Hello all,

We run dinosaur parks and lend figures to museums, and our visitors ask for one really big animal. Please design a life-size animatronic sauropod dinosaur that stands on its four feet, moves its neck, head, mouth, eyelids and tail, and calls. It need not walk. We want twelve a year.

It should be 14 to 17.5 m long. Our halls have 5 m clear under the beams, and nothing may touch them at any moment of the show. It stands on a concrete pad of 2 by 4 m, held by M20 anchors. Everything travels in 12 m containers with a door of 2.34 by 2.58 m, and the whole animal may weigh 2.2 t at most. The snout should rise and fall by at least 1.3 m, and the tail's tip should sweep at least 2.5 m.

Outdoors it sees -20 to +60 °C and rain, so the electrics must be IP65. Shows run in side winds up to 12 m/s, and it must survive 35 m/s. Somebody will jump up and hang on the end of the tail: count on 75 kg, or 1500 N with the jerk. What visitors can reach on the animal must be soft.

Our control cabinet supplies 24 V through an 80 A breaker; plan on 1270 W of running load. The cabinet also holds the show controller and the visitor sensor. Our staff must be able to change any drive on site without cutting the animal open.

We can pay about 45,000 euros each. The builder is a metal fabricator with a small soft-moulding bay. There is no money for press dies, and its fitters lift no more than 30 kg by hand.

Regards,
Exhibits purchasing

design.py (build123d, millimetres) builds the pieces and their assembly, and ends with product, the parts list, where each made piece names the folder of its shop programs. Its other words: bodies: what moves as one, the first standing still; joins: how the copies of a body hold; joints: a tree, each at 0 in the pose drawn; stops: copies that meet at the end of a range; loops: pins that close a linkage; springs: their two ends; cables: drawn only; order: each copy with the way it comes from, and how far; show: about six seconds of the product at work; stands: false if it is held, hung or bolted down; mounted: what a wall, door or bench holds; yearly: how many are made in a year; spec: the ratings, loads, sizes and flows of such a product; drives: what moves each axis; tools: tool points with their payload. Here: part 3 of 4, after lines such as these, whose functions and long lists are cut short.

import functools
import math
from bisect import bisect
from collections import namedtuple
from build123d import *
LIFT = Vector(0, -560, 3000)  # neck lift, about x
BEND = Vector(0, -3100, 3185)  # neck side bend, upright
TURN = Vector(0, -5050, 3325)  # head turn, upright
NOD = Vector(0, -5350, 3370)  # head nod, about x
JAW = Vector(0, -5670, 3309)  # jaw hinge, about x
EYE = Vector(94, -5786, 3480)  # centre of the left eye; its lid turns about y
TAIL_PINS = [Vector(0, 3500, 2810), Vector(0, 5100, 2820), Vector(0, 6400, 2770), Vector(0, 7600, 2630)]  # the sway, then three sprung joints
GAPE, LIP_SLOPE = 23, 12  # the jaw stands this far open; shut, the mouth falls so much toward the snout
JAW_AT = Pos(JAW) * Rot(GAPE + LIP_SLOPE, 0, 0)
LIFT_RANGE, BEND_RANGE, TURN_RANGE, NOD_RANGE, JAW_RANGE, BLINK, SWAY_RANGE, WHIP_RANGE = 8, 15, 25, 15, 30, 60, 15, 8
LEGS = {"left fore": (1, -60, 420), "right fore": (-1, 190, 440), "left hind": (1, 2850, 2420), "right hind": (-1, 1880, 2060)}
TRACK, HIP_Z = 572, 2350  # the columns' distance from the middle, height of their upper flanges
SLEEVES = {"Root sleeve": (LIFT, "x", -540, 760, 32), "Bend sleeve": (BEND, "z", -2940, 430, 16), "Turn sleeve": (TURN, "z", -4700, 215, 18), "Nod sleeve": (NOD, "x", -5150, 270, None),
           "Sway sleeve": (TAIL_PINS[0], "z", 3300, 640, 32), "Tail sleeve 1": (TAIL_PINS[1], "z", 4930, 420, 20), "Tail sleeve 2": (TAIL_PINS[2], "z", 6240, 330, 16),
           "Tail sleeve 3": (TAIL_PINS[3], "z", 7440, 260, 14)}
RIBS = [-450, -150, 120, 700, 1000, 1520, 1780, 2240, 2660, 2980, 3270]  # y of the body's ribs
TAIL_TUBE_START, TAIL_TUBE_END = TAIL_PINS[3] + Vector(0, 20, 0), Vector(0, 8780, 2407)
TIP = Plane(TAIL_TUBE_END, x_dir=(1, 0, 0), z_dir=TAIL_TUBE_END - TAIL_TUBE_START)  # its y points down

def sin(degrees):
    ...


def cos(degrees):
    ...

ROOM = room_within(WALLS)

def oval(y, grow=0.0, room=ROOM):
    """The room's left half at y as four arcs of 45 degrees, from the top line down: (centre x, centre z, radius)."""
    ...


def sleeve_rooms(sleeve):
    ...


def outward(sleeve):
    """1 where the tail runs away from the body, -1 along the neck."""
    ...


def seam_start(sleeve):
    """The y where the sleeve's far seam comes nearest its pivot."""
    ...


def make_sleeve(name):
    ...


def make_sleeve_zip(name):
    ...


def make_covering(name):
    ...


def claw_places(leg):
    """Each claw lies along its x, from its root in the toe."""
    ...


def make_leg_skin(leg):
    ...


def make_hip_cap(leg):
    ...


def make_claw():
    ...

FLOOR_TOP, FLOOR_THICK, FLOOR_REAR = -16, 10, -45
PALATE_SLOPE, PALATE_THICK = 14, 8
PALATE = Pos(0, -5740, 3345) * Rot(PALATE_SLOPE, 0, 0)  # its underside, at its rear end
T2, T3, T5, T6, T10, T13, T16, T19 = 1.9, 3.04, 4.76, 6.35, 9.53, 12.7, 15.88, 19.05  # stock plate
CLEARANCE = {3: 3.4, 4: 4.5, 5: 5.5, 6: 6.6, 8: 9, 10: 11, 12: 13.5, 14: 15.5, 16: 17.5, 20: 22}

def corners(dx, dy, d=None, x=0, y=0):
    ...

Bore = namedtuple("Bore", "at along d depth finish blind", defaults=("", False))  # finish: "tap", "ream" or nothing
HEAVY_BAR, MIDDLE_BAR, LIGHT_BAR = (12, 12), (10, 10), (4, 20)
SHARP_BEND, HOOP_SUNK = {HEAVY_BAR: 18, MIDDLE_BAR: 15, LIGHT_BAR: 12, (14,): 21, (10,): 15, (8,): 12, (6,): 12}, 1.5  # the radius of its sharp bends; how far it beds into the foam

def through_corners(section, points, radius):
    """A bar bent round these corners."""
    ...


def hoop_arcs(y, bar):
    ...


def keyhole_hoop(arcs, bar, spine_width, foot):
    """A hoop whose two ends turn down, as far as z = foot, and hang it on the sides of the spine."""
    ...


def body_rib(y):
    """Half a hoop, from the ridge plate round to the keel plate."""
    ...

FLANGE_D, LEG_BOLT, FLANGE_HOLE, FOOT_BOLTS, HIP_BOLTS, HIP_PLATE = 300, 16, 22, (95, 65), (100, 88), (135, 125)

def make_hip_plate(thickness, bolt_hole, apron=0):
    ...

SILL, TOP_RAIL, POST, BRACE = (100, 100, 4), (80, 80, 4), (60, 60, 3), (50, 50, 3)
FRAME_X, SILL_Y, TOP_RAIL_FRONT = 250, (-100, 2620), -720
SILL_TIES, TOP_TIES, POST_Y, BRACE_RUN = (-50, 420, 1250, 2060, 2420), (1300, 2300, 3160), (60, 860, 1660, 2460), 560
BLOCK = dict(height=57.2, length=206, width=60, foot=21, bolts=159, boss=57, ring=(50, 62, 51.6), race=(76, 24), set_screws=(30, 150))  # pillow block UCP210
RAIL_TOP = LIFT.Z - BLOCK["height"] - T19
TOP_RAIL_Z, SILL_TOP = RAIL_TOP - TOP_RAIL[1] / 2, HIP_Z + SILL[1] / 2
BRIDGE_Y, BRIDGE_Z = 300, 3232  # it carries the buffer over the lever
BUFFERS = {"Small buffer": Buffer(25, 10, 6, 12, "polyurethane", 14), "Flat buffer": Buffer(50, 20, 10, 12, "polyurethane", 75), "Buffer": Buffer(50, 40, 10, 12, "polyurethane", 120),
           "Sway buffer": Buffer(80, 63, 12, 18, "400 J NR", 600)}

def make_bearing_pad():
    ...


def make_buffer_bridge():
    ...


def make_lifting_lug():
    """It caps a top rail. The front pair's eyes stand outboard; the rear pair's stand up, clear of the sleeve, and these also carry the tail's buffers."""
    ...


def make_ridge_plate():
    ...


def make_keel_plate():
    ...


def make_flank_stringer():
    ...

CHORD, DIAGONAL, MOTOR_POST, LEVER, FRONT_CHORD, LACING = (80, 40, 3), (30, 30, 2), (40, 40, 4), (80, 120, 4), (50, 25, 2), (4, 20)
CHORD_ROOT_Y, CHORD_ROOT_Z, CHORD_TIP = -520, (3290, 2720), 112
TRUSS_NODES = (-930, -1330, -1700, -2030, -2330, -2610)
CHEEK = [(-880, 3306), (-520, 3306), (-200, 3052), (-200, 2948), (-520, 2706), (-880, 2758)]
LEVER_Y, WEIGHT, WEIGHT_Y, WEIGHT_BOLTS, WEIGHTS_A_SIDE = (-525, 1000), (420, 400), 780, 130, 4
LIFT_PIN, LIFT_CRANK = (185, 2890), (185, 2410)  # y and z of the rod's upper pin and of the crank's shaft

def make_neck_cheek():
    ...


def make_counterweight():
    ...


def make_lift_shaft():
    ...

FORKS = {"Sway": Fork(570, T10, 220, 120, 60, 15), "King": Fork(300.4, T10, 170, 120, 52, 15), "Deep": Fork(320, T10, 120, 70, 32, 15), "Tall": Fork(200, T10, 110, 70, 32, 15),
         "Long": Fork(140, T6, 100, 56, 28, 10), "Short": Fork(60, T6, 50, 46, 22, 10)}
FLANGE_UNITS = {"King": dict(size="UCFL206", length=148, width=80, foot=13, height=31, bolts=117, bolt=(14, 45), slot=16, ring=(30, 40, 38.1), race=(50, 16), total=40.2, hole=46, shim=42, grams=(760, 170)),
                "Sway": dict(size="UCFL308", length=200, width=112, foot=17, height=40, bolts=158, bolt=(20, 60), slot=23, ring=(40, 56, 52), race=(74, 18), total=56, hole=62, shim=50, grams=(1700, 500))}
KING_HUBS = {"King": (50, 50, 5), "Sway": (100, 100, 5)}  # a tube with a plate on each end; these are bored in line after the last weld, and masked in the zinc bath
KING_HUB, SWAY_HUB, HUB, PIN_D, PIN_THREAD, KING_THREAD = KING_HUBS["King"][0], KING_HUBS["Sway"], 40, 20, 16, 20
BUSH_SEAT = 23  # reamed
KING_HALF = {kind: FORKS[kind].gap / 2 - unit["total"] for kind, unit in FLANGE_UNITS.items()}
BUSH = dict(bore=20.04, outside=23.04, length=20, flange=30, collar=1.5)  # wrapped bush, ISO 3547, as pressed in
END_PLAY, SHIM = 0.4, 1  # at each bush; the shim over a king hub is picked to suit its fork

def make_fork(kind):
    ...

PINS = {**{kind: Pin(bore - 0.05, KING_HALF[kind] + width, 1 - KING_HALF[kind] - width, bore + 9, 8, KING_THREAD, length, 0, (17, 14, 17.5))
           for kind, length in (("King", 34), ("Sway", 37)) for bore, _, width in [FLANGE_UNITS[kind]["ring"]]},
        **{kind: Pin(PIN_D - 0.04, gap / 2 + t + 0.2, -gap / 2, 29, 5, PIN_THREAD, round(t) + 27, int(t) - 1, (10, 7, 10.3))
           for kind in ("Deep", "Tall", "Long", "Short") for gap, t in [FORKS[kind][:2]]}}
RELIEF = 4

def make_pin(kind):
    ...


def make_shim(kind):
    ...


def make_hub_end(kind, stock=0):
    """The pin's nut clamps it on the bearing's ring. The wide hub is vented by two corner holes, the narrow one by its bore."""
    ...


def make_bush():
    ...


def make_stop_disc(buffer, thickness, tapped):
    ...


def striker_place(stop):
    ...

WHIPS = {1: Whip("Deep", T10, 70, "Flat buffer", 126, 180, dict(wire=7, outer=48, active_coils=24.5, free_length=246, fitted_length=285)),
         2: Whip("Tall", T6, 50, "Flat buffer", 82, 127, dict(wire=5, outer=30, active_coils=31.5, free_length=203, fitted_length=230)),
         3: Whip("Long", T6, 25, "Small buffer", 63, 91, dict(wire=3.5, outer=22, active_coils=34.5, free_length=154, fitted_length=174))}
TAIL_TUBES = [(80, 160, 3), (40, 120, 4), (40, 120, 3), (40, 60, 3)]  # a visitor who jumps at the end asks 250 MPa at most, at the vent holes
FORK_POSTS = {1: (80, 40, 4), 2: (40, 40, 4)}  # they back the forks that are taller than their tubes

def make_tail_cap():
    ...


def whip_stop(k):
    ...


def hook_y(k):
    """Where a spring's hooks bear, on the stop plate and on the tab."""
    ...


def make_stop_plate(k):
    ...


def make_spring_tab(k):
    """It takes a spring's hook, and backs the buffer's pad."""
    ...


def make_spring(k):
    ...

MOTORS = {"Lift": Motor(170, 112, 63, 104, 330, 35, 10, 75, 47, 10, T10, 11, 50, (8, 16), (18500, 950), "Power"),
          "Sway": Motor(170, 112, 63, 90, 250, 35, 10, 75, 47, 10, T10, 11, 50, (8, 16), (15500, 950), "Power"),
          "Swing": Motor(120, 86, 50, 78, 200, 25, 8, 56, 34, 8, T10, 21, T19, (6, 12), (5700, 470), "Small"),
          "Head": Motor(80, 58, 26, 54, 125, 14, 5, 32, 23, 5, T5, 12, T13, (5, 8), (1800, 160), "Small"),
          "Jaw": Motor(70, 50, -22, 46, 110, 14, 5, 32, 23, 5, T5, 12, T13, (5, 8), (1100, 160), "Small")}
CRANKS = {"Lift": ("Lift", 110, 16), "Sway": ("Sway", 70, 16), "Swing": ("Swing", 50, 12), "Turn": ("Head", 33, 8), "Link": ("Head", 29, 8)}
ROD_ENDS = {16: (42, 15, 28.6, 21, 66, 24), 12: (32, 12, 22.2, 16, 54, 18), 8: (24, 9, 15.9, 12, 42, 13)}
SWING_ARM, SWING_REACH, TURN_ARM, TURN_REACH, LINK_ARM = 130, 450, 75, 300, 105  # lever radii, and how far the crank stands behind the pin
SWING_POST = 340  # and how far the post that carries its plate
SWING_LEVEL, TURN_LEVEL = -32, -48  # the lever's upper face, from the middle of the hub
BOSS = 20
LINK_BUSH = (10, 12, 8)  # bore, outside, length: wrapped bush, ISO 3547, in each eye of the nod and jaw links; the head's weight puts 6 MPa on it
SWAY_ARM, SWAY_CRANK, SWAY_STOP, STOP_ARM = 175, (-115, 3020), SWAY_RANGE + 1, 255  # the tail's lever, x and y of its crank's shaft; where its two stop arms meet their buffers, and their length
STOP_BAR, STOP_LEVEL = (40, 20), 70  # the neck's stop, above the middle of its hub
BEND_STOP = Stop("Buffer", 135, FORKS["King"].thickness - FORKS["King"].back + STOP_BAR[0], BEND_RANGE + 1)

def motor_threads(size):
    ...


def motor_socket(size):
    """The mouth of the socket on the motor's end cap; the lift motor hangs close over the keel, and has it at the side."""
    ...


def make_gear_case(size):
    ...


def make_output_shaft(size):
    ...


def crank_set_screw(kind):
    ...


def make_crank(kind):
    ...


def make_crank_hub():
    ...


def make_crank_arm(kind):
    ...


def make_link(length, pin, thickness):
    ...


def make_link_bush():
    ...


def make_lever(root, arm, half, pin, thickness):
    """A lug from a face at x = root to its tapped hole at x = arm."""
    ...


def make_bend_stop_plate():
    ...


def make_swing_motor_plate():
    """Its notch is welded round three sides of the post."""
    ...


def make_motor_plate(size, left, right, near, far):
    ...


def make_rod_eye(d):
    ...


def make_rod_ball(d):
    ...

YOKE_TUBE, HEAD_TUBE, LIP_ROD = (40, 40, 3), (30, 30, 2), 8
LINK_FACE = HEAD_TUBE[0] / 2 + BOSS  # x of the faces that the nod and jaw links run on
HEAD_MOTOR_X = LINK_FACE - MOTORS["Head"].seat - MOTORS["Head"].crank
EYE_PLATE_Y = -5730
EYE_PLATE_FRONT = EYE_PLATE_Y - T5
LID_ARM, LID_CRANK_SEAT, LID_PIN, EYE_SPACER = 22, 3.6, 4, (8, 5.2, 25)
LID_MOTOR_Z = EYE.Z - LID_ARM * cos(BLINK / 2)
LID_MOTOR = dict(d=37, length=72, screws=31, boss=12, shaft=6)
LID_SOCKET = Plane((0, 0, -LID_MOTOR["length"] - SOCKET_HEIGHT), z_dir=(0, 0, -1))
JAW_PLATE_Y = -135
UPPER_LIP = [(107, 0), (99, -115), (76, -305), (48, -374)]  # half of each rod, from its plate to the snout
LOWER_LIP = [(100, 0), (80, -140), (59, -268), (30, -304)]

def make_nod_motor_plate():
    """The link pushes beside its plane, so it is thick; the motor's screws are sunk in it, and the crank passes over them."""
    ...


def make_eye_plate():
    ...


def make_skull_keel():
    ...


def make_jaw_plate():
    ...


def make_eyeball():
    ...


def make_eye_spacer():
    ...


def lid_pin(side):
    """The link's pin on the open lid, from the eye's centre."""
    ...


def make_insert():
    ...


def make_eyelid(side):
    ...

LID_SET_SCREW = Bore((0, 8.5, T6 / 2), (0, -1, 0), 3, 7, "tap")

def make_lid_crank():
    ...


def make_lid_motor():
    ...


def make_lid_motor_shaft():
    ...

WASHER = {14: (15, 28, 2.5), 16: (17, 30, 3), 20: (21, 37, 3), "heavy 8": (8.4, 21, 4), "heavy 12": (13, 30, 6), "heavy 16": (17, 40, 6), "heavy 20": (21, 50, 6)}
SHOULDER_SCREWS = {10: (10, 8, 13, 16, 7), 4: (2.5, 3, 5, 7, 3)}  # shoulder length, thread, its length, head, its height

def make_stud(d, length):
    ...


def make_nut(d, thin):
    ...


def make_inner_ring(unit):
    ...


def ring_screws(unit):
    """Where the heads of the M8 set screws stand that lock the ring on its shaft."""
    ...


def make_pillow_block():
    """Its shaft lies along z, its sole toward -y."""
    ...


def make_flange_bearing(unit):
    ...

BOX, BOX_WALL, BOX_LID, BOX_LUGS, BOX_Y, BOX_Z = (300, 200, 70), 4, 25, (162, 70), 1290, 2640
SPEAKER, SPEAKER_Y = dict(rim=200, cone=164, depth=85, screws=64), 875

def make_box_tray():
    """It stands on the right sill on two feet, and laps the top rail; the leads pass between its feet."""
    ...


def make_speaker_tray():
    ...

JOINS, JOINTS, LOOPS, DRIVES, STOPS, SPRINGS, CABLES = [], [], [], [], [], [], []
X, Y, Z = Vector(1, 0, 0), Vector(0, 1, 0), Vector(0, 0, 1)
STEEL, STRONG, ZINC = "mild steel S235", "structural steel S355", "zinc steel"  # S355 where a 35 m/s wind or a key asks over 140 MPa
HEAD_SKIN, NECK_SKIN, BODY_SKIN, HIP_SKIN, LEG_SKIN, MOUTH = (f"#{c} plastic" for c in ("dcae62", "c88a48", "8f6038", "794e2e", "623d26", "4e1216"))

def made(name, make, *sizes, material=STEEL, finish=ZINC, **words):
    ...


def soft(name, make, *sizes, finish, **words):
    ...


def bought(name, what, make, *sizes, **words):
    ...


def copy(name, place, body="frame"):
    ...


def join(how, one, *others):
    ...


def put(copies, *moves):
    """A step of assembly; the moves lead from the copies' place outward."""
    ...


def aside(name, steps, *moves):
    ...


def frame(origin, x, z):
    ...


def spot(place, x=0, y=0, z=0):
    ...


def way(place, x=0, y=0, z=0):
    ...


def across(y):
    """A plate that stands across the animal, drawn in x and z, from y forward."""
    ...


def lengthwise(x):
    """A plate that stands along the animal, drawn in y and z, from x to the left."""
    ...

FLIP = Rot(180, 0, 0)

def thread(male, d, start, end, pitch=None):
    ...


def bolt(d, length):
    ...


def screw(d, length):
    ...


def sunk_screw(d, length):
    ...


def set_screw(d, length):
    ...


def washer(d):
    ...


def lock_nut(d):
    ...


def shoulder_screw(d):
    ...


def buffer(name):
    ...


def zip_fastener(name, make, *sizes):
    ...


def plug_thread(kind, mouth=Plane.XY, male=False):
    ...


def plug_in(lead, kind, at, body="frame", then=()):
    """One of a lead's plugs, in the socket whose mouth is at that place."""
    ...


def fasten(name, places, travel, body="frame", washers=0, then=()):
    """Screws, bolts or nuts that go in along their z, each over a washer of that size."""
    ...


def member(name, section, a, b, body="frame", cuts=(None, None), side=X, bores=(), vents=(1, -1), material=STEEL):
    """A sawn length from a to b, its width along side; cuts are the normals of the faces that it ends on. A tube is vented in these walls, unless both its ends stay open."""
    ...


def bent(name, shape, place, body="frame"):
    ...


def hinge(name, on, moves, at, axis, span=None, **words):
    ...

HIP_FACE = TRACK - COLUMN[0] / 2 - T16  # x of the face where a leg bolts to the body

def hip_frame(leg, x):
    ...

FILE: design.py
def dress_leg(leg, formers, axis, body_skin):
    """Gives the steps for the leg's own skin and claws, and that for the cap. The cap and the seam to the flank are glued at the site."""
    side, title = LEGS[leg][0], leg.capitalize()
    sleeve = join("glue", copy(soft(f"{title} leg skin", make_leg_skin, leg, finish=LEG_SKIN), Pos()), body_skin, *formers)
    cap = join("glue", copy(soft(f"{title} hip cap", make_hip_cap, leg, finish=HIP_SKIN), Pos()), body_skin, sleeve)
    made("Claw", make_claw, material="rubber", finish="#8c7b68 plastic")  # polyurethane rubber, poured and not pressed, as the teeth are
    claws = [put(join("glue", copy("Claw", at), sleeve), way(at, x=100)) for at in claw_places(leg)]
    return [put(sleeve, axis * -2500), *claws], put(cap, X * (side * 500))


# ---------------------------------------------------------------- hinges and crank drives, used at each joint
def lay_pin(kind, at, nut_z, body, washers, **words):
    spec = PINS[kind]
    made(f"{kind} pin", make_pin, kind, threads=[thread(True, spec.thread, (0, 0, spec.shoulder - spec.spigot - RELIEF), (0, 0, spec.shoulder - spec.thread_length))], **words)
    return [put(copy(f"{kind} pin", at, body), way(at, z=FORKS[kind].gap + 80)), *fasten(lock_nut(spec.thread), [at * Pos(0, 0, nut_z) * FLIP], 60, body, washers=washers)]


def lay_pivot(kind, at, on, moves):
    """A fork on one body, and a hub on the other that turns in dry bushes on a stainless pin. Gives both, and the steps that fit the bushes and the pin."""
    gap, t = FORKS[kind][:2]
    fork, half = copy(made(f"{kind} fork", make_fork, kind, material=STRONG), at, on), gap / 2 - BUSH["collar"] - END_PLAY
    ends = [(0, 1), (2 * half, -1)][:1 + (kind == "Deep")]  # the longest is bored from both ends
    seats = [Bore((x, 0, 0), (s, 0, 0), BUSH_SEAT, 2 * half / len(ends) + 1, "ream") for x, s in ends]
    hub = member(f"{kind} hub", (HUB, HUB), spot(at, z=-half), spot(at, z=half), moves, side=way(at, x=1), bores=seats, material=STRONG if kind == "Deep" else STEEL)
    bought("Bush", "flanged bush ISO 3547 20 x 23 x 21.5, bronze back, PTFE-lined, maintenance-free", make_bush, material="phosphor bronze", finish="bronze")
    bushes = [put(join("press", copy("Bush", end * Pos(0, 0, half), moves), hub), way(end, z=50)) for end in (at, at * FLIP)]
    return fork, hub, bushes, lay_pin(kind, at, -gap / 2 - t, on, PIN_THREAD, material="stainless steel 420", finish="steel")


def lay_king_pivot(kind, at, on, moves):
    """A fork with two flange bearings, and a hub that the pin clamps between their rings. Gives both, and the steps that build the hub, fit the bearings and fit the pin."""
    (gap, t), unit, half = FORKS[kind][:2], FLANGE_UNITS[kind], KING_HALF[kind]
    fork, title = copy(made(f"{kind} fork", make_fork, kind, material=STRONG), at, on), "Sway" if kind == "Sway" else "Flange"
    hub = member(f"{kind} hub", KING_HUBS[kind], spot(at, z=T19 - half), spot(at, z=half - SHIM - T19), moves, side=way(at, x=1), vents=(), material=STRONG)
    building = [put(hub), *(put(join("weld", copy(made(f"{kind} hub end", make_hub_end, kind), at * Pos(0, 0, z), moves), hub), way(at, z=z)) for z in (-half, half - SHIM - T19))]
    what, bearings = f"flange bearing {unit['size']}, sealed, with grease nipple", []
    bought(f"{title} bearing", what, make_flange_bearing, unit, material="cast iron", finish="dark green paint", grams=unit["grams"][0])
    bought(f"{title} bearing ring", what, make_inner_ring, unit, material="bearing steel 100Cr6", finish="steel", grams=unit["grams"][1])
    for end in (at, at * FLIP):
        seat = end * Pos(0, 0, -gap / 2)
        parts = [copy(f"{title} bearing", seat, on), copy(f"{title} bearing ring", seat * Pos(0, 0, unit["total"] - unit["ring"][2] / 2), moves)]
        holes = [seat * Pos(s * unit["bolts"] / 2, 0) for s in (1, -1)]
        bearings += [put(parts, way(end, z=60)), *fasten(bolt(*unit["bolt"]), [h * Pos(0, 0, unit["foot"]) for h in holes], 70, on),
                     *fasten(lock_nut(unit["bolt"][0]), [h * Pos(0, 0, -t) * FLIP for h in holes], 40, on, washers=unit["bolt"][0])]
    shim = bought("Sway shim" if kind == "Sway" else "Shim", f"shim ring DIN 988 {unit['ring'][0]} x {unit['shim']} x {SHIM}", make_shim, kind, material="spring steel", finish="steel")
    pinning = [put(copy(shim, at * Pos(0, 0, half - SHIM), moves), way(at, x=150)),
               *lay_pin(kind, at, -PINS[kind].top, moves, f"heavy {KING_THREAD}" if kind == "Sway" else KING_THREAD, material="steel C45")]
    return fork, hub, building, bearings, pinning


def lay_stop(stop, at, on, moves, seats, wings):
    """Pads and buffers on the two seats, strikers on the wings. Gives the step for the pads, that for the buffers, those on the moving body, and each buffer with its striker."""
    size, sides = "small " * (stop.buffer == "Small buffer"), (at, at * Rot(0, 180, 0))
    pad, striker = (made(f"{size}{name}".capitalize(), make_stop_disc, stop.buffer, *sizes) for name, sizes in (("buffer pad", (T13, True)), ("striker", (T6, False))))
    places = [side * Pos(stop.x, stop.seat) * Rot(-90, 0, 0) for side in sides]
    pads = [join("weld", copy(pad, place, on), seat) for place, seat in zip(places, seats)]
    buffers = [copy(buffer(stop.buffer), place * Pos(0, 0, T13) * FLIP, on) for place in places]
    strikers = [join("weld", copy(striker, side * striker_place(stop), moves), wings) for side in sides]
    return put(pads, way(at, y=100)), put(buffers, way(at, y=40)), [put(wings, way(at, y=-150)), put(strikers, way(at, y=-60))], list(zip(strikers, buffers))


# Each unit reads its angle on the output shaft, past the gears and the clutch, with an absolute sensor: it knows its pose after a slip or a power cut.
UNIT_FITTINGS = "driver, absolute angle sensor on the output and keyed socket, IP65"
GEARMOTORS = {"Lift": f"brushless double worm gear motor 24 V 400 W, 900:1, with power-off brake, {UNIT_FITTINGS}",
              "Sway": f"brushless double worm gear motor 24 V 250 W, 750:1, with 330 N m slip clutch, {UNIT_FITTINGS}",
              "Swing": f"brushless worm gear motor 24 V 150 W, 500:1, with 140 N m slip clutch, {UNIT_FITTINGS}",
              "Head": f"brushless worm gear motor 24 V 60 W, 300:1, with 40 N m slip clutch, {UNIT_FITTINGS}",
              "Jaw": f"wiper-type worm gear motor 24 V 40 W, 70:1, with {UNIT_FITTINGS}"}


def lay_drive(joint, size, kind, at, pin, hand, rating, motor_way, rod_way=(), boxed_in=False, plug_way=(), sunk_in=0):
    """A gearmotor at its place, with the crank and the rod or link to the pin on the moving link; sunk_in is the thickness of a plate with countersunk screws. Gives the steps that fit the motor and those that couple it."""
    spec = next(j for j in JOINTS if j["name"] == joint)
    on, moves, crank_body, rod_body = spec["on"], spec["moves"], f"{joint} crank", f"{joint} rod"
    m, (_, throw, d), up = MOTORS[size], CRANKS[kind], way(at, z=1)
    face = at * Pos(0, 0, m.seat + m.crank)
    # The rod is as long as puts the crank's stroke evenly about the joint's range.
    pivot = Vector(spec["at"])
    swung = [pivot + (pin - pivot).rotate(Axis((0, 0, 0), spec["axis"]), a) for a in spec["range"]]
    length = round(sum((p - face.position).length for p in swung) / 2)
    target = (face.inverse() * Pos(pin)).position
    turn = math.degrees(math.atan2(target.Y, target.X) + hand * math.acos((throw**2 + target.length**2 - length**2) / (2 * throw * target.length)))
    output, crank_pin = at * Rot(0, 0, turn), spot(face * Rot(0, 0, turn), throw)
    rod = frame(crank_pin, pin - crank_pin, up)

    bought(f"{size} gearmotor", GEARMOTORS[size], make_gear_case, size, material="aluminium A380", finish="#35567f paint", grams=m.grams[0],
           threads=[*motor_threads(size), plug_thread(m.plug, motor_socket(size))])
    bought(f"{size} output shaft", GEARMOTORS[size], make_output_shaft, size, material="steel C45", finish="steel", grams=m.grams[1])
    unit = [copy(f"{size} gearmotor", at, on), copy(f"{size} output shaft", output, crank_body)]
    if kind in ("Lift", "Sway"):
        hub = copy(made("Lift crank hub", make_crank_hub, material=STRONG), output * Pos(0, 0, m.seat), crank_body)
        arm = join("weld", copy(made(f"{kind} crank arm", make_crank_arm, kind), output * Pos(0, 0, m.seat + m.crank - T19), crank_body), hub)
        crank = aside(f"{joint} crank assembly", [put(hub), put(arm, up * 40)], up * (m.crank + 12), *rod_way * boxed_in)
    else:
        crank = [put(copy(made(f"{kind} crank", make_crank, kind, material=STRONG), output * Pos(0, 0, m.seat), crank_body), up * (m.crank + 12))]
    hole, way_in = crank_set_screw(kind), [up * 70, *motor_way] * boxed_in
    fixing = sunk_screw(m.screw, 20) if sunk_in else screw(m.screw, 25 if m.screw > 5 else 12)
    fitting = [put(unit, up * -(m.seat + m.crank + 3), *motor_way), *fasten(fixing, [at * Pos(x, y, sunk_in or m.plate) for x, y in corners(m.screws, m.screws)], 35, on, then=way_in),
               *crank, *fasten(set_screw(*m.set_screw), [output * Pos(hole.at[0] + 0.01, 0, m.seat + hole.at[2]) * Rot(0, -90, 0)], 25, crank_body, then=way_in),
               plug_in(joint, m.plug, at * motor_socket(size).location, on, plug_way)]
    ends = [(rod, crank_body), (rod * Pos(length, 0) * Rot(0, 0, 180), moves)]
    title = joint.split()[-1].capitalize()
    if kind == "Link":
        level = SHOULDER_SCREWS[LINK_BUSH[0]][0] / 2
        link = copy(made(f"{title} link", make_link, length, LINK_BUSH[1], T10), rod * Pos(0, 0, level - T10 / 2), rod_body)
        bought("Link bush", "bush ISO 3547 {} x {} x {}, bronze back, PTFE-lined, maintenance-free".format(*LINK_BUSH), make_link_bush, material="phosphor bronze", finish="bronze")
        bushes = [join("press", copy("Link bush", end * Pos(0, 0, level), rod_body), link) for end, _ in ends]
        coupling = [*aside(f"{joint} link assembly", [put(link), put(bushes, up * 20)], up * 25, *rod_way), put([copy(shoulder_screw(LINK_BUSH[0]), end, body) for end, body in ends], up * 60)]
    else:
        _, _, _, width, reach, bar = ROD_ENDS[d]
        spacer = f"heavy {d}"  # under each ball, so that the jam nut passes over the crank however its corners stand
        level, start, what = WASHER[spacer][2] + width / 2, reach - 1.5 * d, f"rod end ISO 12240-4 M{d}, male, PTFE-lined"
        bought(f"Rod end M{d}", what, make_rod_eye, d, material="stainless steel 304", finish="steel", threads=[thread(True, d, (start - d / 2, 0, 0), (reach, 0, 0))])
        bought(f"Rod end ball M{d}", what, make_rod_ball, d, material="bearing steel 100Cr6", finish="chrome")
        bought(f"Thin nut M{d}", f"ISO4035 M{d}", make_nut, d, True)
        taps = [Bore((x, 0, 0), (s, 0, 0), d, 2 * d, "tap", True) for x, s in ((0, 1), (length - 2 * start, -1))]
        steps = [put(member(f"{kind} rod", (bar,), spot(rod, start, 0, level), spot(rod, length - start, 0, level), rod_body, side=up, bores=taps))]
        for k, (end, body) in enumerate(ends):
            centre = end * Pos(0, 0, level)
            eye = [copy(f"Rod end M{d}", centre, rod_body), copy(f"Rod end ball M{d}", centre, body)]
            nut = copy(f"Thin nut M{d}", frame(spot(centre, start), way(centre, y=1), way(centre, x=-1)), rod_body)
            steps += aside(f"{joint} rod end {k + 1}", [put(eye), put(nut, way(centre, x=3 * d))], way(centre, x=-3 * d))
        washers = [copy(washer(spacer), end, body) for end, body in ends]
        screws = [copy(screw(d, {16: 45, 12: 35, 8: 25}[d]), end * Pos(0, 0, level + width / 2), body) for end, body in ends]
        assembly = aside(f"{joint} rod assembly", steps, up * 25, *rod_way)
        if boxed_in:
            coupling = [put(washers, up * 20, *rod_way), *assembly, put(screws, up * 50, *rod_way)]
        else:  # the rod goes in through the sleeve's hoops before the link does
            fitting += [put(washers[0], up * 20), *assembly, put(screws[0], up * 50)]
            coupling = [put(washers[1], way(rod, x=2.5 * d)), put(screws[1], up * 50)]
    hinge(crank_body, on, crank_body, face.position, up)
    hinge(rod_body, crank_body, rod_body, crank_pin + up * level, up)
    LOOPS.append({"between": [rod_body, moves], "at": list(pin + up * level), "axis": list(up)})
    DRIVES.append({"joint": joint, "by": unit, **rating})
    return fitting, coupling


def lay_bend_drive(fork, hub, post):
    """The neck's side bend. Gives the welds on the front neck and on the rear neck, and the steps that fit its buffers and its drive."""
    at, m, on, moves = BEND_AT, MOTORS["Swing"], "rear neck", "front neck"
    lever = join("weld", copy(made("Swing lever", make_lever, KING_HUB / 2, SWING_ARM, 24, CRANKS["Swing"][2], T19), at * Pos(0, 0, SWING_LEVEL - T19), moves), hub)
    wings = join("weld", copy(made("Bend stop plate", make_bend_stop_plate, material=STRONG), at * Pos(0, 0, STOP_LEVEL - T13 / 2), moves), hub)
    ends = [spot(at, s * (BEND_STOP.x + BUFFERS["Buffer"].d / 2), BEND_STOP.seat - STOP_BAR[0] / 2, STOP_LEVEL) for s in (-1, 1)]
    bar = join("weld", member("Stop bar", STOP_BAR, *ends, on, side=Y, material=STRONG), fork)
    pads, buffers, strikers, _ = lay_stop(BEND_STOP, at * Pos(0, 0, STOP_LEVEL), on, moves, (bar, bar), wings)
    motor = at * Pos(SWING_ARM, -SWING_REACH, SWING_LEVEL - m.seat - m.crank) * Rot(0, 0, -90)
    shelf = join("weld", copy(made("Swing motor plate", make_swing_motor_plate), motor, on), post)
    rating = {"rated": 280, "peak": 360, "speed": 10}  # 0.48 N m x 500 x 0.45, through a lever 2.6 times the crank; the clutch sets the peak. The sleeve asks 50 N m
    fitting, coupling = lay_drive("neck bend", "Swing", "Swing", motor, spot(at, SWING_ARM, 0, SWING_LEVEL), 1, rating, [X * -500], [X * -30, Y * -600])
    welds = [put(shelf, way(at, x=300)), put(bar, way(at, y=200)), pads, *lay_fork_hoop("Bend sleeve", "King", fork, on)]
    return [put(lever, way(at, x=200)), *strikers], welds, [buffers, *fitting], coupling


def lay_sway_drive(hub):
    """The tail's sway. A wind over 18 m/s slips its clutch, and lays a stop arm on its buffer. Gives the steps on the tail, and those of its drive."""
    m, root = MOTORS["Sway"], SWAY_HUB[0] / 2
    level = RAIL_TOP + m.seat + m.crank - TAIL_PINS[0].Z
    lever = join("weld", copy(made("Sway lever", make_lever, root, SWAY_ARM, 40, CRANKS["Sway"][2], T19), SWAY_AT * Rot(0, 0, 180) * Pos(0, 0, level - T19), "tail 1"), hub)
    steps = [put(lever, X * -200)]
    for s in (1, -1):
        start = Vector(s * root, TAIL_PINS[0].Y, TOP_RAIL_Z)
        arm = member("Stop arm", TOP_RAIL, start, start + Vector(s * cos(SWAY_STOP), sin(SWAY_STOP)) * STOP_ARM, "tail 1", cuts=(X, None), side=Z * s, material=STRONG)
        steps.append(put(join("weld", arm, hub), X * (s * 200)))
    rating = {"rated": 630, "peak": 825, "speed": 9.6}  # 0.8 N m x 750 x 0.42, through a lever 2.5 times the crank; the clutch sets the peak. The sleeve asks 160 N m at most, the show 190 in all
    motor_way = [Z * -110, X * -16, Y * 240, X * -90, Y * 700, X * -500]
    return steps, *lay_drive("tail sway", "Sway", "Sway", SWAY_MOTOR_AT, spot(SWAY_AT, -SWAY_ARM, 0, level), 1, rating, motor_way, [Y * 700], plug_way=[Y * -50, Z * 200, X * -800])


def lay_cage(title, spine, width, foot, body, stringers=True):
    """Hoops that hang on a spine, tied by four square bars. Gives the hoops and their steps."""
    bar, stations = HOOPS[title]
    hoops = [join("weld", bent(f"{title} hoop {k + 1}", keyhole_hoop(hoop_arcs(y, bar), bar, width, foot(y)), across(y), body), spine) for k, y in enumerate(stations)]
    steps = [put(hoops, Z * -1000)]
    for name, arc, up in (("upper", 0, 1), ("lower", 3, -1)) * stringers:
        for side in (1, -1):
            normal = Vector(side * sin(45), 0, up * sin(45))
            a, b = (Vector(0, y, cz) + normal * (r - bar[0] / 2) for y in (stations[0], stations[-1]) for _, cz, r in [hoop_arcs(y, bar)[arc]])
            along = (b - a).normalized()
            slope = abs(along.dot(normal) / along.Y)
            sag = STRINGER**2 / 8 / min(r - bar[0] / 2 for _, _, r in hoop_arcs(stations[-1], bar)[arc // 2 * 2:][:2])
            inset = normal * -(STRINGER / 2 * math.hypot(1, slope) + bar[1] / 2 * slope + sag - 0.02)
            rod = join("weld", member(f"{title} {name} stringer", (STRINGER, STRINGER), a + inset - along * 20, b + inset + along * 15, body, side=along.cross(normal).normalized()), *hoops)
            steps.append(put(rod, normal * -10, along * -((b - a).length + 100)))
    return hoops, steps


STRINGER = 8
HOOPS = {"Rear neck": (HEAVY_BAR, (-1370, -1605, -1840, -2075, -2300, -2915)), "Front neck": (MIDDLE_BAR, (-3560, -3790, -4020, -4240, -4460, -4675)), "Yoke": (LIGHT_BAR, (-5285,)),
         "Tail 1": (HEAVY_BAR, (4170, 4420, 4670, 4905)), "Tail 2": (MIDDLE_BAR, (5550, 5890, 6215)), "Tail 3": (LIGHT_BAR, (6760, 7090, 7415)), "Tail 4": (LIGHT_BAR, (7890, 8200))}
# The sleeves slide on hoops of round bar, 225 apart at most: bar, y of the hoops. So held they keep their shape to 90 Pa or more, over twice their own weight,
# and a gale dents them by less than the gap to what moves inside.
SLEEVE_HOOPS = {"Root sleeve": (14, (-680, -845, -1010, -1185)), "Bend sleeve": (10, (-3040, -3215, -3385)), "Turn sleeve": (8, (-4925, -5150)), "Sway sleeve": (14, (3430, 3640, 3815, 3990)),
                "Tail sleeve 1": (10, (5065, 5220, 5385)), "Tail sleeve 2": (8, (6365, 6495, 6630)), "Tail sleeve 3": (6, (7485, 7565, 7665, 7780))}
FORK_HOOP_GAP = 24  # between the ends of a hoop that stands on a fork


def lay_sleeve_hoops(sleeve, start, end, carriers, width, foot, body, move=Z * -1300):
    """A sleeve's hoops between these two y. One that also lies under the covering beyond takes that one's size."""
    bar, stations = SLEEVE_HOOPS[sleeve]
    hoops = []
    for k, y in enumerate(stations, 1):
        if min(start, end) < y < max(start, end):
            arcs = oval(y, -bar / 2, ROOM if abs(y) > abs(seam_start(sleeve)) else sleeve_rooms(sleeve))
            hoops.append(join("weld", bent(f"{sleeve} hoop {k}", keyhole_hoop(arcs, (bar,), width, foot(y)), across(y), body), *carriers))
    return [put(hoops, move)] * bool(hoops)


def lay_fork_hoop(sleeve, kind, fork, body):
    """The hoop that stands on the upper arm of a joint's fork."""
    pivot, out, (gap, t, _, back, _, _) = SLEEVES[sleeve][0], outward(sleeve), FORKS[kind]
    return lay_sleeve_hoops(sleeve, pivot.Y - out * back, pivot.Y, [fork], FORK_HOOP_GAP, lambda y: pivot.Z + gap / 2 + t, body, Y * (out * 200))


def height(a, b):
    """The height of the line through a and b, as a function of y."""
    return lambda y: a.Z + (b.Z - a.Z) * (y - a.Y) / (b.Y - a.Y)


def face_of(a, b, offset):
    """The line through a and b moved up by offset, square to itself."""
    rise = Z * (offset / abs((b - a).normalized().Y))
    return height(a + rise, b + rise)


def normal_of(a, b):
    return (b - a).cross(X).normalized()

# ---------------------------------------------------------------- body frame
SWAY_AT, BEND_AT, TURN_AT = Pos(TAIL_PINS[0]), Pos(BEND) * Rot(0, 0, 180), Pos(TURN) * Rot(0, 0, 180)
NOD_AT, JAW_FORK_AT = frame(NOD, Z, X), frame(JAW, -Y, X)
BOX_AT = frame((-FRAME_X - TOP_RAIL[0] / 2 - T6, BOX_Y, BOX_Z), -Y, -X)  # upright, its lid toward the belly hatch
SPEAKER_AT = Pos(0, SPEAKER_Y, HIP_Z - SILL[1] / 2 - T6)
LIFT_MOTOR_AT = frame((LEVER[0] / 2 - MOTORS["Lift"].seat - MOTORS["Lift"].crank, *LIFT_CRANK), -Z, X)
SWAY_MOTOR_AT = frame((*SWAY_CRANK, RAIL_TOP), -Y, Z)

hinge("neck lift", "frame", "rear neck", LIFT, -X, (-LIFT_RANGE, LIFT_RANGE))
hinge("neck bend", "rear neck", "front neck", BEND, Z, (-BEND_RANGE, BEND_RANGE))
hinge("head turn", "front neck", "yoke", TURN, Z, (-TURN_RANGE, TURN_RANGE))
hinge("head nod", "yoke", "head", NOD, -X, (-NOD_RANGE, NOD_RANGE))
hinge("jaw", "head", "jaw", JAW, X, (-GAPE, JAW_RANGE - GAPE))
hinge("tail sway", "frame", "tail 1", TAIL_PINS[0], Z, (-SWAY_RANGE, SWAY_RANGE))


def lay_body_frame(fork):
    sides, inner, top_inner = (1, -1), FRAME_X - SILL[0] / 2, FRAME_X - TOP_RAIL[0] / 2
    under_rail, tail_post_y = RAIL_TOP - TOP_RAIL[1], TAIL_PINS[0].Y - FORKS["Sway"].back - TOP_RAIL[1] / 2
    rear_tie_y = tail_post_y - TOP_RAIL[0]
    rail_end = TAIL_PINS[0].Y - SWAY_HUB[0] / 2 * sin(SWAY_STOP) - TOP_RAIL[1] / 2 - BUFFERS["Sway buffer"].high - T19
    sills = {s: member("Sill", SILL, (s * FRAME_X, SILL_Y[0], HIP_Z), (s * FRAME_X, SILL_Y[1], HIP_Z), vents=()) for s in sides}
    ties = [join("weld", member("Sill tie", SILL, (-inner, y, HIP_Z), (inner, y, HIP_Z), side=Y), *sills.values()) for y in SILL_TIES]
    steps = [put(sills[1]), put(ties, X * -200), put(sills[-1], X * -200)]
    for leg, (s, _, y) in LEGS.items():
        arm = join("weld", member("Outrigger", SILL, (s * (FRAME_X + SILL[0] / 2), y, HIP_Z), (s * (HIP_FACE - T19), y, HIP_Z), side=Y), sills[s])
        pad = join("weld", copy(made("Hip pad", make_hip_plate, T19, LEG_BOLT), hip_frame(leg, HIP_FACE - T19)), arm)
        steps += [put(arm, X * (s * 300)), put(pad, X * (s * 200))]
    made("Lift motor plate", make_motor_plate, "Lift", 90, 100, LIFT_CRANK[0] - SILL_TIES[0] - SILL[0] / 2, SILL_TIES[1] - SILL[0] / 2 - LIFT_CRANK[0])
    lift_shelf = join("weld", copy("Lift motor plate", LIFT_MOTOR_AT), *ties[:2])
    speaker_tray = join("weld", copy(made("Speaker tray", make_speaker_tray), SPEAKER_AT), *sills.values())
    rails = {s: member("Top rail", TOP_RAIL, (s * FRAME_X, TOP_RAIL_FRONT, TOP_RAIL_Z), (s * FRAME_X, rail_end, TOP_RAIL_Z)) for s in sides}
    posts = [join("weld", member("Post", POST, (s * FRAME_X, y, SILL_TOP), (s * FRAME_X, y, under_rail)), sills[s], rails[s]) for s in sides for y in POST_Y]
    top_ties = [join("weld", member("Top tie", TOP_RAIL, (-top_inner, y, TOP_RAIL_Z), (top_inner, y, TOP_RAIL_Z), side=Y), *rails.values()) for y in (*TOP_TIES, rear_tie_y)]
    steps += [put(lift_shelf, Z * 300), put(speaker_tray, Z * -200), put(posts, Z * 200), put(rails.values(), Z * 200), put(top_ties, Z * 200)]
    feet = [(POST_Y[0] - 100, -1), *(((a + b - BRACE_RUN) / 2, 1) for a, b in zip(POST_Y, POST_Y[1:])), (POST_Y[-1] + 100, 1)]
    cage, ribs = [], {}
    for s in sides:
        braces = [member("Brace", BRACE, (s * FRAME_X, y, SILL_TOP), (s * FRAME_X, y + lean * BRACE_RUN, under_rail), cuts=(Z, Z), side=X * lean) for y, lean in feet]
        cage.append(put([join("weld", brace, sills[s], rails[s]) for brace in braces], X * (s * 120), Z * 1000))
    pads = [join("weld", copy(made("Bearing pad", make_bearing_pad), Pos(s * FRAME_X, LIFT.Y, RAIL_TOP)), rails[s]) for s in sides]
    piers = [join("weld", member("Bridge post", POST, (s * FRAME_X, BRIDGE_Y, RAIL_TOP), (s * FRAME_X, BRIDGE_Y, BRIDGE_Z)), rails[s]) for s in sides]
    bridge = join("weld", copy(made("Buffer bridge", make_buffer_bridge), Pos(0, BRIDGE_Y, BRIDGE_Z)), *piers)
    tail_z, flat = TAIL_PINS[0].Z, FORKS["Sway"].gap / 2 - FORKS["Sway"].radius
    tail_post = join("weld", member("Tail post", TOP_RAIL, (0, tail_post_y, tail_z - flat), (0, tail_post_y, tail_z + flat), vents=()), top_ties[-1], fork)
    strut = join("weld", member("Tail strut", TOP_RAIL, (0, SILL_TIES[-1] + SILL[0] / 2, HIP_Z), (0, tail_post_y - TOP_RAIL[1] / 2, tail_z - flat + 50), cuts=(Y, Y)), ties[-1], tail_post)
    made("Sway motor plate", make_motor_plate, "Sway", TOP_TIES[-1] + 30 - SWAY_CRANK[1], 90, FRAME_X + 30 + SWAY_CRANK[0], 90)
    sway_shelf = join("weld", copy("Sway motor plate", SWAY_MOTOR_AT), rails[-1], top_ties[-2])
    box_tray = join("weld", copy(made("Box tray", make_box_tray), BOX_AT * Pos(0, 0, -T6)), sills[-1], rails[-1])
    steps += [put([*pads, *piers, sway_shelf], Z * 200), put(bridge, Z * 200), put(tail_post, Y * 200), put(strut, Z * -600), put(fork, Y * 200)]
    made("Lifting lug", make_lifting_lug, material=STRONG)
    for y, out in ((TOP_RAIL_FRONT, -1), (rail_end, 1)):
        lugs = [join("weld", copy("Lifting lug", frame((s * FRAME_X, y + out * T19 / 2, TOP_RAIL_Z), X * s if out < 0 else Z, Y * -s) * Pos(0, 0, -T19 / 2)), rails[s]) for s in sides]
        steps.append(put(lugs, Y * (out * 100)))
    cage += [put(box_tray, X * -200), *lay_fork_hoop("Sway sleeve", "Sway", fork, "frame")]
    ridge = join("weld", copy(made("Ridge plate", make_ridge_plate), lengthwise(-T5 / 2)), bridge, *top_ties[:-1])
    keel = join("weld", copy(made("Keel plate", make_keel_plate), lengthwise(-T5 / 2)), *ties[::2])
    cage += [put(ridge, Z * 600), put(keel, Z * -800)]
    for s in sides:
        flank = join("weld", copy(made("Flank stringer", make_flank_stringer), frame((0, 0, TOP_RAIL_Z), Y, Z * -s) * Pos(0, 0, -T5 / 2)), rails[s])
        ribs[s] = [join("weld", bent(f"Body rib {k + 1}", body_rib(y), frame((0, y, 0), X * s, Y * -s)), ridge, keel, flank) for k, y in enumerate(RIBS)]
        cage += [put(flank, X * (s * 500)), put(ribs[s], X * (s * 900))]
    return [*steps, *cage, put([copy(buffer("Sway buffer"), frame((s * FRAME_X, rail_end + T19, TOP_RAIL_Z), X, -Y)) for s in sides], Y * 60)], ribs


# ---------------------------------------------------------------- neck
def lay_rear_neck(fork):
    body, tip_y = "rear neck", BEND.Y + FORKS["King"].back
    lines = [(Vector(0, CHORD_ROOT_Y, z), Vector(0, tip_y, BEND.Z + s * CHORD_TIP)) for z, s in zip(CHORD_ROOT_Z, (1, -1))]
    chords = [join("weld", member(name, CHORD, *line, body, cuts=(None, Y), material=STRONG), fork) for name, line in zip(("Upper neck chord", "Lower neck chord"), lines)]
    faces, normals = [face_of(*line, s * CHORD[1] / 2) for line, s in zip(lines, (-1, 1))], [normal_of(*line) for line in lines]

    def web(name, section, k, y0, y1):
        return join("weld", member(name, section, (0, y0, faces[k](y0)), (0, y1, faces[1 - k](y1)), body, cuts=(normals[k], normals[1 - k])), *chords)
    diagonals = [web(f"Neck diagonal {k + 1}", DIAGONAL, k % 2, a - 30, b + 30) for k, (a, b) in enumerate(zip(TRUSS_NODES, TRUSS_NODES[1:]))]
    post = web("Neck motor post", MOTOR_POST, 0, BEND.Y + SWING_POST, BEND.Y + SWING_POST)
    bolt_holes = [Bore((WEIGHT_Y + s * WEIGHT_BOLTS - LEVER_Y[0], -LEVER[0] / 2, 0), (0, 1, 0), CLEARANCE[16], LEVER[0] + 1) for s in (1, -1)]
    lever = member("Balance lever", LEVER, (0, LEVER_Y[0], LIFT.Z), (0, LEVER_Y[1], LIFT.Z), body, bores=bolt_holes, vents=())
    shaft = copy(made("Lift shaft", make_lift_shaft, material=STRONG), frame(LIFT, Y, X), body)
    cheeks = [join("weld", copy(made("Neck cheek", make_neck_cheek), lengthwise(x), body), *chords, lever, shaft) for x in (CHORD[0] / 2, -CHORD[0] / 2 - T6)]
    drop = LIFT.Z - LIFT_PIN[1]
    lug = join("weld", copy(made("Lift lug", make_lever, LEVER[1] / 2, drop, 50, 16, T19), frame((LEVER[0] / 2 - T19, LIFT_PIN[0], LIFT.Z), -Z, X), body), lever)
    steps = [put(cheeks[0]), put([*chords, lever], X * -200), put([*diagonals, post], X * -200), put(cheeks[1], X * -200), put(shaft, X * 600), put(fork, Y * -200), put(lug, Z * -200)]
    hoops, cage = lay_cage("Rear neck", chords[0], CHORD[0], faces[0], body)
    cage += lay_sleeve_hoops("Root sleeve", LIFT.Y, CHEEK[0][0], cheeks, CHORD[0] + 2 * T6, faces[0], body)
    cage += lay_sleeve_hoops("Root sleeve", CHEEK[0][0], tip_y, chords[:1], CHORD[0], faces[0], body)
    return steps, cage, hoops, post


def lay_lift_bearings():
    what, body, steps, bolts = "pillow block UCP210, sealed, with grease nipple", "rear neck", [], []
    bought("Pillow block", what, make_pillow_block, material="cast iron", finish="dark green paint", grams=2100)
    bought("Pillow block ring", what, make_inner_ring, BLOCK, material="bearing steel 100Cr6", finish="steel", grams=500,
           threads=[thread(False, 8, spot(at, z=-2), spot(at, z=-8)) for at in ring_screws(BLOCK)])
    made("Counterweight", make_counterweight)
    stack = LEVER[0] / 2 + WEIGHTS_A_SIDE * T19
    holes = [Vector(0, WEIGHT_Y + s * WEIGHT_BOLTS, LIFT.Z) for s in (1, -1)]
    studs = [copy(bought("Stud M16x290", "ROD M16x290", make_stud, 16, 290), frame(h + X * 145, Y, X), body) for h in holes]
    steps.append(put(studs, X * 400))
    for s in (1, -1):
        at = frame(LIFT + X * (s * FRAME_X), Y * s, X * s)
        steps.append(put([copy("Pillow block", at), copy("Pillow block ring", at, body)], X * (s * 100)))
        steps += [step for place in ring_screws(BLOCK) for step in fasten(set_screw(8, 8), [at * place], 40, body)]
        steps += [put(copy("Counterweight", frame((s * (LEVER[0] / 2 + k * T19), WEIGHT_Y, LIFT.Z), Y, X * s), body), X * (s * 200)) for k in range(WEIGHTS_A_SIDE)]
        steps += fasten(lock_nut(16), [frame(h + X * (s * stack), Y, X * s) for h in holes], 60, body, washers=16)
        bolts += [Pos(s * FRAME_X, LIFT.Y + k * BLOCK["bolts"] / 2, LIFT.Z - BLOCK["height"] + BLOCK["foot"]) for k in (1, -1)]
    return steps, fasten(bolt(16, 40), bolts, 80, washers=16)


LACING_PITCH, LACING_FLAT = 150, 34


def lay_front_neck(hub, fork, turn_hub):
    body, root_y, tip_y = "front neck", BEND.Y - KING_HUB / 2, TURN.Y + FORKS["Long"].back
    lines = [(Vector(0, root_y, BEND.Z + s * 92), Vector(0, tip_y, TURN.Z + s * 45)) for s in (1, -1)]
    chords = [join("weld", member(name, FRONT_CHORD, *line, body, cuts=(Y, Y), material=STRONG), hub, fork) for name, line in zip(("Upper front chord", "Lower front chord"), lines)]
    runs = [face_of(*line, s * (FRONT_CHORD[1] + LACING[0] + 0.02) / 2) for line, s in zip(lines, (-1, 1))]
    points = [(y, runs[k % 2](y)) for k in range(12) for y in (root_y - 90 - k * LACING_PITCH + s * LACING_FLAT / 2 for s in (1, -1))]
    lacing = join("weld", bent("Front neck lacing", through_corners(LACING, points, SHARP_BEND[LACING]), lengthwise(0), body), *chords)
    m = MOTORS["Head"]
    motor = TURN_AT * Pos(TURN_ARM, -TURN_REACH, TURN_LEVEL - m.seat - m.crank) * Rot(0, 0, -90)
    shelf = join("weld", copy(made("Turn motor plate", make_motor_plate, "Head", 42, 42, TURN_ARM - FRONT_CHORD[0] / 2, 38), motor, body), chords[1])
    foot = face_of(*lines[0], -FRONT_CHORD[1] / 2)
    hoops, cage = lay_cage("Front neck", chords[0], FRONT_CHORD[0], foot, body)
    cage += [step for sleeve in ("Bend sleeve", "Turn sleeve") for step in lay_sleeve_hoops(sleeve, root_y, tip_y, chords[:1], FRONT_CHORD[0], foot, body)]
    lever = join("weld", copy(made("Turn lever", make_lever, HUB / 2, TURN_ARM, 17, 8, T13), TURN_AT * Pos(0, 0, TURN_LEVEL - T13), "yoke"), turn_hub)
    # A gale slips the clutch, and turns the head until the crank, nearing its dead centre, holds it.
    rating = {"rated": 48, "peak": 85, "speed": 25}
    drive = lay_drive("head turn", "Head", "Turn", motor, spot(TURN_AT, TURN_ARM, 0, TURN_LEVEL), 1, rating, [Y * -118, X * -300], [X * -25, Y * -400])
    return [put(chords, Y * -200), put(lacing, X * 200), put(fork, Y * -200), put(shelf, X * -200)], cage, hoops, put(lever, X * -200), drive


def link_boss(place, body, tube):
    """A tapped boss on the side of a head tube, for a link's pin."""
    start, end = spot(place, HEAD_TUBE[0] / 2, -LINK_ARM), spot(place, LINK_FACE, -LINK_ARM)
    return join("weld", member("Link boss", (BOSS,), start, end, body, side=Y, bores=[Bore((BOSS, 0, 0), (-1, 0, 0), CRANKS["Link"][2], BOSS + 3, "tap")]), tube), end


def lay_yoke(hub, fork):
    tube = join("weld", member("Yoke tube", YOKE_TUBE, (0, TURN.Y - HUB / 2, NOD.Z), (0, NOD.Y + FORKS["Short"].back, NOD.Z), "yoke"), hub, fork)
    shelf = join("weld", copy(made("Nod motor plate", make_nod_motor_plate), lengthwise(HEAD_MOTOR_X), "yoke"), tube)
    foot = lambda y: NOD.Z - 15
    hoops, cage = lay_cage("Yoke", tube, YOKE_TUBE[0], foot, "yoke", stringers=False)
    cage += lay_sleeve_hoops("Turn sleeve", TURN.Y, NOD.Y, [tube], YOKE_TUBE[0], foot, "yoke")
    return [put(hub), put(tube, Y * -100), put(fork, Y * -100), put(shelf, Z * -200), *cage], hoops


# ---------------------------------------------------------------- head
def lip_rod(half, start=0):
    points = [(x, y - start * (y == 0)) for x, y in half]
    return through_corners((LIP_ROD,), points + [(-x, y) for x, y in points[::-1]], 40)


def lay_head(hub, jaw_fork):
    tube = join("weld", member("Head tube", HEAD_TUBE, (0, NOD.Y - HUB / 2, NOD.Z), (0, EYE_PLATE_Y, NOD.Z), "head"), hub, jaw_fork)
    eye_plate = join("weld", copy(made("Eye plate", make_eye_plate), across(EYE_PLATE_Y), "head"), tube)
    rod_at = PALATE * Pos(0, 0, PALATE_THICK + LIP_ROD / 2)
    start = (rod_at.position.Y - EYE_PLATE_FRONT + LIP_ROD / 2 * sin(PALATE_SLOPE)) / cos(PALATE_SLOPE)
    rod = join("weld", bent("Upper lip rod", lip_rod(UPPER_LIP, start), rod_at, "head"), eye_plate)
    keel = join("weld", copy(made("Skull keel", make_skull_keel), lengthwise(HEAD_MOTOR_X), "head"), eye_plate, rod)
    boss, pin = link_boss(Pos(NOD), "head", tube)
    return [put(hub), put(tube, Y * -100), put(boss, X * 60), put(jaw_fork, Z * -100), put(eye_plate, Y * -100), put(keel, Y * -100), put(rod, Y * -450)], eye_plate, rod, pin


def lay_jaw(hub):
    tube = join("weld", member("Jaw tube", HEAD_TUBE, spot(JAW_AT, y=-HUB / 2), spot(JAW_AT, y=JAW_PLATE_Y), "jaw"), hub)
    cross = join("weld", copy(made("Jaw plate", make_jaw_plate), JAW_AT * across(JAW_PLATE_Y), "jaw"), tube)
    rod = join("weld", bent("Lower lip rod", lip_rod(LOWER_LIP), JAW_AT * Pos(0, JAW_PLATE_Y - T5 - 0.6, FLOOR_TOP - FLOOR_THICK - LIP_ROD / 2), "jaw"), cross)
    boss, pin = link_boss(JAW_AT, "jaw", tube)
    ahead = way(JAW_AT, y=-100)
    return [put(hub), put(tube, ahead), put(boss, X * 60), put(cross, ahead), put(rod, ahead)], cross, rod, pin


def lay_eyes():
    what, motor = f"gear motor 12 V 5 W, 37 mm, 100:1, with {UNIT_FITTINGS}", frame((0, EYE_PLATE_Y, LID_MOTOR_Z), X, -Y)
    holes = [(s * LID_MOTOR["screws"] / 2, 0) for s in (1, -1)]
    bought("Lid gearmotor", what, make_lid_motor, material="zinc", finish="steel", grams=190, threads=[*(thread(False, 3, (x, 0, 0), (x, 0, -8)) for x, _ in holes), plug_thread("Mini", LID_SOCKET)])
    bought("Lid output shaft", what, make_lid_motor_shaft, material="steel C45", finish="steel", grams=10)
    output = motor * Rot(0, 0, BLINK / 2 - 90)
    unit = [copy("Lid gearmotor", motor, "head"), copy("Lid output shaft", output, "lid crank")]
    seat = output * Pos(0, 0, T5 + LID_CRANK_SEAT)
    steps = [put(unit, Y * 25, Z * 200), *fasten(screw(3, 10), [motor * Pos(x, y, T5) for x, y in holes], 16, "head"), put(copy(made("Lid crank", make_lid_crank), seat, "lid crank"), Y * -15, Z * 200),
             *fasten(set_screw(3, 6), [seat * Pos(*LID_SET_SCREW.at) * Rot(-90, 0, 0)], 20, "lid crank")]
    hinge("lid crank", "head", "lid crank", seat.position, Y)
    flat = EYE_PLATE_FRONT - EYE_SPACER[2] - EYE.Y
    bought("Eye", "glass eye 56 mm with an M5 insert", make_eyeball, material="glass", finish="#24140c plastic", grams=220, threads=[thread(False, 5, (0, 0, flat), (0, 0, flat - 15))])
    for side, name in ((1, "left"), (-1, "right")):
        lid, link, centre = f"{name} lid", f"{name} lid link", Vector(side * EYE.X, EYE.Y, EYE.Z)
        crank_pin, pin = spot(seat, side * LID_ARM, 0, T6), centre + lid_pin(side)
        rod = frame(crank_pin, pin - crank_pin, -Y)
        made("Lid link", make_link, round((pin - crank_pin).length, 3), LID_PIN, T2, material="phosphor bronze", finish="bronze")
        made("Eye spacer", make_eye_spacer, material="brass C360", finish="brass")
        made(f"{name.capitalize()} eyelid", make_eyelid, side, material="PA12", finish="#4a3018 plastic")
        shell = copy(f"{name.capitalize()} eyelid", Pos(centre), lid)
        insert = join("press", copy(bought("Insert M3", "INSERT M3x5", make_insert), frame(pin, X, -Y), lid), shell)  # knurled, and melted in with an iron
        eye = [put(shell), put(insert, Y * -8, Z * -50), put(copy("Lid link", rod * Pos(0, 0, 0.15), link), Y * -5, Z * -50),
               put(copy(shoulder_screw(LID_PIN), frame(pin, X, -Y), lid), Y * -9, Z * -50),
               put(copy("Eye spacer", frame((centre.X, EYE_PLATE_FRONT, EYE.Z), X, -Y), "head"), Y * 50), put(copy("Eye", frame(centre, X, Y), "head"), Z * -80)]
        steps += [*aside(f"{name} eye", eye, X * (side * 150)), *fasten(screw(5, 40), [frame((centre.X, EYE_PLATE_Y, EYE.Z), X, Y)], 60, "head"),
                  put(copy(shoulder_screw(LID_PIN), rod, "lid crank"), Y * -9, Z * 200)]
        hinge(lid, "head", lid, centre, Y * side, (0, BLINK))
        hinge(link, "lid crank", link, crank_pin - Y * (T2 / 2), Y)
        LOOPS.append({"between": [link, lid], "at": list(pin - Y * (T2 / 2)), "axis": list(Y)})
    DRIVES.append({"joint": "left lid", "by": unit, "rated": 0.8, "peak": 1.3, "speed": 180})  # the peak at the converter's 1 A; the right lid follows through its link
    return [*steps, plug_in("lids", "Mini", motor * LID_SOCKET.location, "head")]


# ---------------------------------------------------------------- tail
def lay_whip(k, tube, fork, hub):
    """Sprung joint k. Gives the welds on the segment before it, what is fitted there after the zinc bath, and the welds on the segment behind it."""
    name, on, moves, at, whip = f"tail joint {k}", f"tail {k}", f"tail {k + 1}", Pos(TAIL_PINS[k]), WHIPS[k]
    hinge(name, on, moves, at.position, Z, (-WHIP_RANGE, WHIP_RANGE))
    wings = join("weld", copy(made(f"Stop plate {k}", make_stop_plate, k, material=STRONG), at * Pos(0, 0, -whip.plate / 2), moves), hub)
    tabs = [join("weld", copy(made(f"Spring tab {k}", make_spring_tab, k, material=STRONG), at * Rot(0, turn, 0) * Pos(0, 0, -whip.plate / 2), on), tube, fork) for turn in (0, 180)]
    pads, buffers, strikers, pairs = lay_stop(whip_stop(k), at, on, moves, tabs, wings)
    made(f"Tail spring {k}", make_spring, k, material="stainless steel 304", finish="steel")
    for s, pair in zip((1, -1), pairs):
        STOPS.append({"joint": name, "at": -s * WHIP_RANGE, "between": list(pair)})
        far, near = (spot(at, s * whip.arm, y) for y in hook_y(k))
        SPRINGS.append({"copy": copy(f"Tail spring {k}", frame(near, X, Y), on), "from": [on, list(near)], "to": [moves, list(far)]})
    springs = put([spring["copy"] for spring in SPRINGS[-2:]], Y * 400)  # on the tabs; their other ends are drawn on to the stop plate once the pin is in
    return [put(tabs, Y * 400), put(fork, Y * 200), pads], [buffers, springs], strikers


def lay_tail(hub, building, fitting):
    """Four segments, each between its hub and the fork of the next joint. Gives for each the steps that build and fit it, and what its covering is glued to."""
    segments, root, bushes, sleeves = [], SWAY_HUB[1] / 2, [], list(SLEEVES)[-4:]
    for k, section in enumerate(TAIL_TUBES, 1):
        body, title, whip, post = f"tail {k}", f"Tail {k}", WHIPS.get(k), FORK_POSTS.get(k)
        a, b = TAIL_PINS[k - 1] + Y * root, TAIL_PINS[k] - Y * (FORKS[whip.fork].back + (post[1] if post else 0)) if whip else TAIL_TUBE_END
        tube = join("weld", member(f"{title} tube", section, a, b, body, cuts=(Y, Y if whip else None), material=STRONG), hub)
        foot = face_of(a, b, section[1] / 2 - 35)
        hoops, cage = lay_cage(title, tube, section[0], foot, body, stringers=bool(whip))
        cage += [step for sleeve in sleeves[k - 1:k + 1] for step in lay_sleeve_hoops(sleeve, a.Y, b.Y, [tube], section[0], foot, body)]
        steps, pressing, pinning = [*building, put(tube, Y * 200), *cage], bushes, fitting
        if whip:
            fork, hub, bushes, fitting = lay_pivot(whip.fork, Pos(TAIL_PINS[k]), body, f"tail {k + 1}")
            backing, flat = tube, FORKS[whip.fork].gap / 2 - FORKS[whip.fork].radius
            if post:
                backing = join("weld", member(f"{title} fork post", post, *(b + Vector(0, post[1] / 2, z) for z in (-flat, flat)), body, vents=(), material=STRONG), tube)
                steps.append(put(backing, Y * 200))
            welds, fittings, behind = lay_whip(k, tube, join("weld", fork, backing), hub)
            welds += lay_fork_hoop(sleeves[k], whip.fork, fork, body)
            building, root = [put(hub), *behind], HUB / 2
        else:
            cap = join("weld", copy(made("Tail cap", make_tail_cap), TIP.location, body), tube)
            welds, fittings = [put(cap, TIP.z_dir * 60)], []
            hoops.append(cap)  # the tail's soft end is glued to it
        segments.append(([*aside(body, [*steps, *welds, *pressing, *fittings], Y * 300), *pinning], hoops))
    return segments


def lay_skins(joint, sleeve, covering, before, hoops):
    """The sleeve that bridges a joint, zipped to the skin before it, and the covering of the link beyond. Gives them in the order that they go on."""
    spec, skins = next(j for j in JOINTS if j["name"] == joint), []
    if sleeve != "Nod sleeve":  # that one is turned back from its far seam, once the mask is off
        before = skins = [join("glue", copy(zip_fastener(sleeve.replace("sleeve", "zip"), make_sleeve_zip, sleeve), Pos(), spec["on"]), *before)]
    spec["flexes"] = join("glue", copy(soft(sleeve, make_sleeve, sleeve, finish=NECK_SKIN), Pos(), spec["on"]), *before)
    if not covering:
        return [*skins, spec["flexes"]]
    return [*skins, spec["flexes"], join("glue", copy(soft(covering, make_covering, covering, finish=NECK_SKIN), Pos(), spec["moves"]), spec["flexes"], *hoops)]
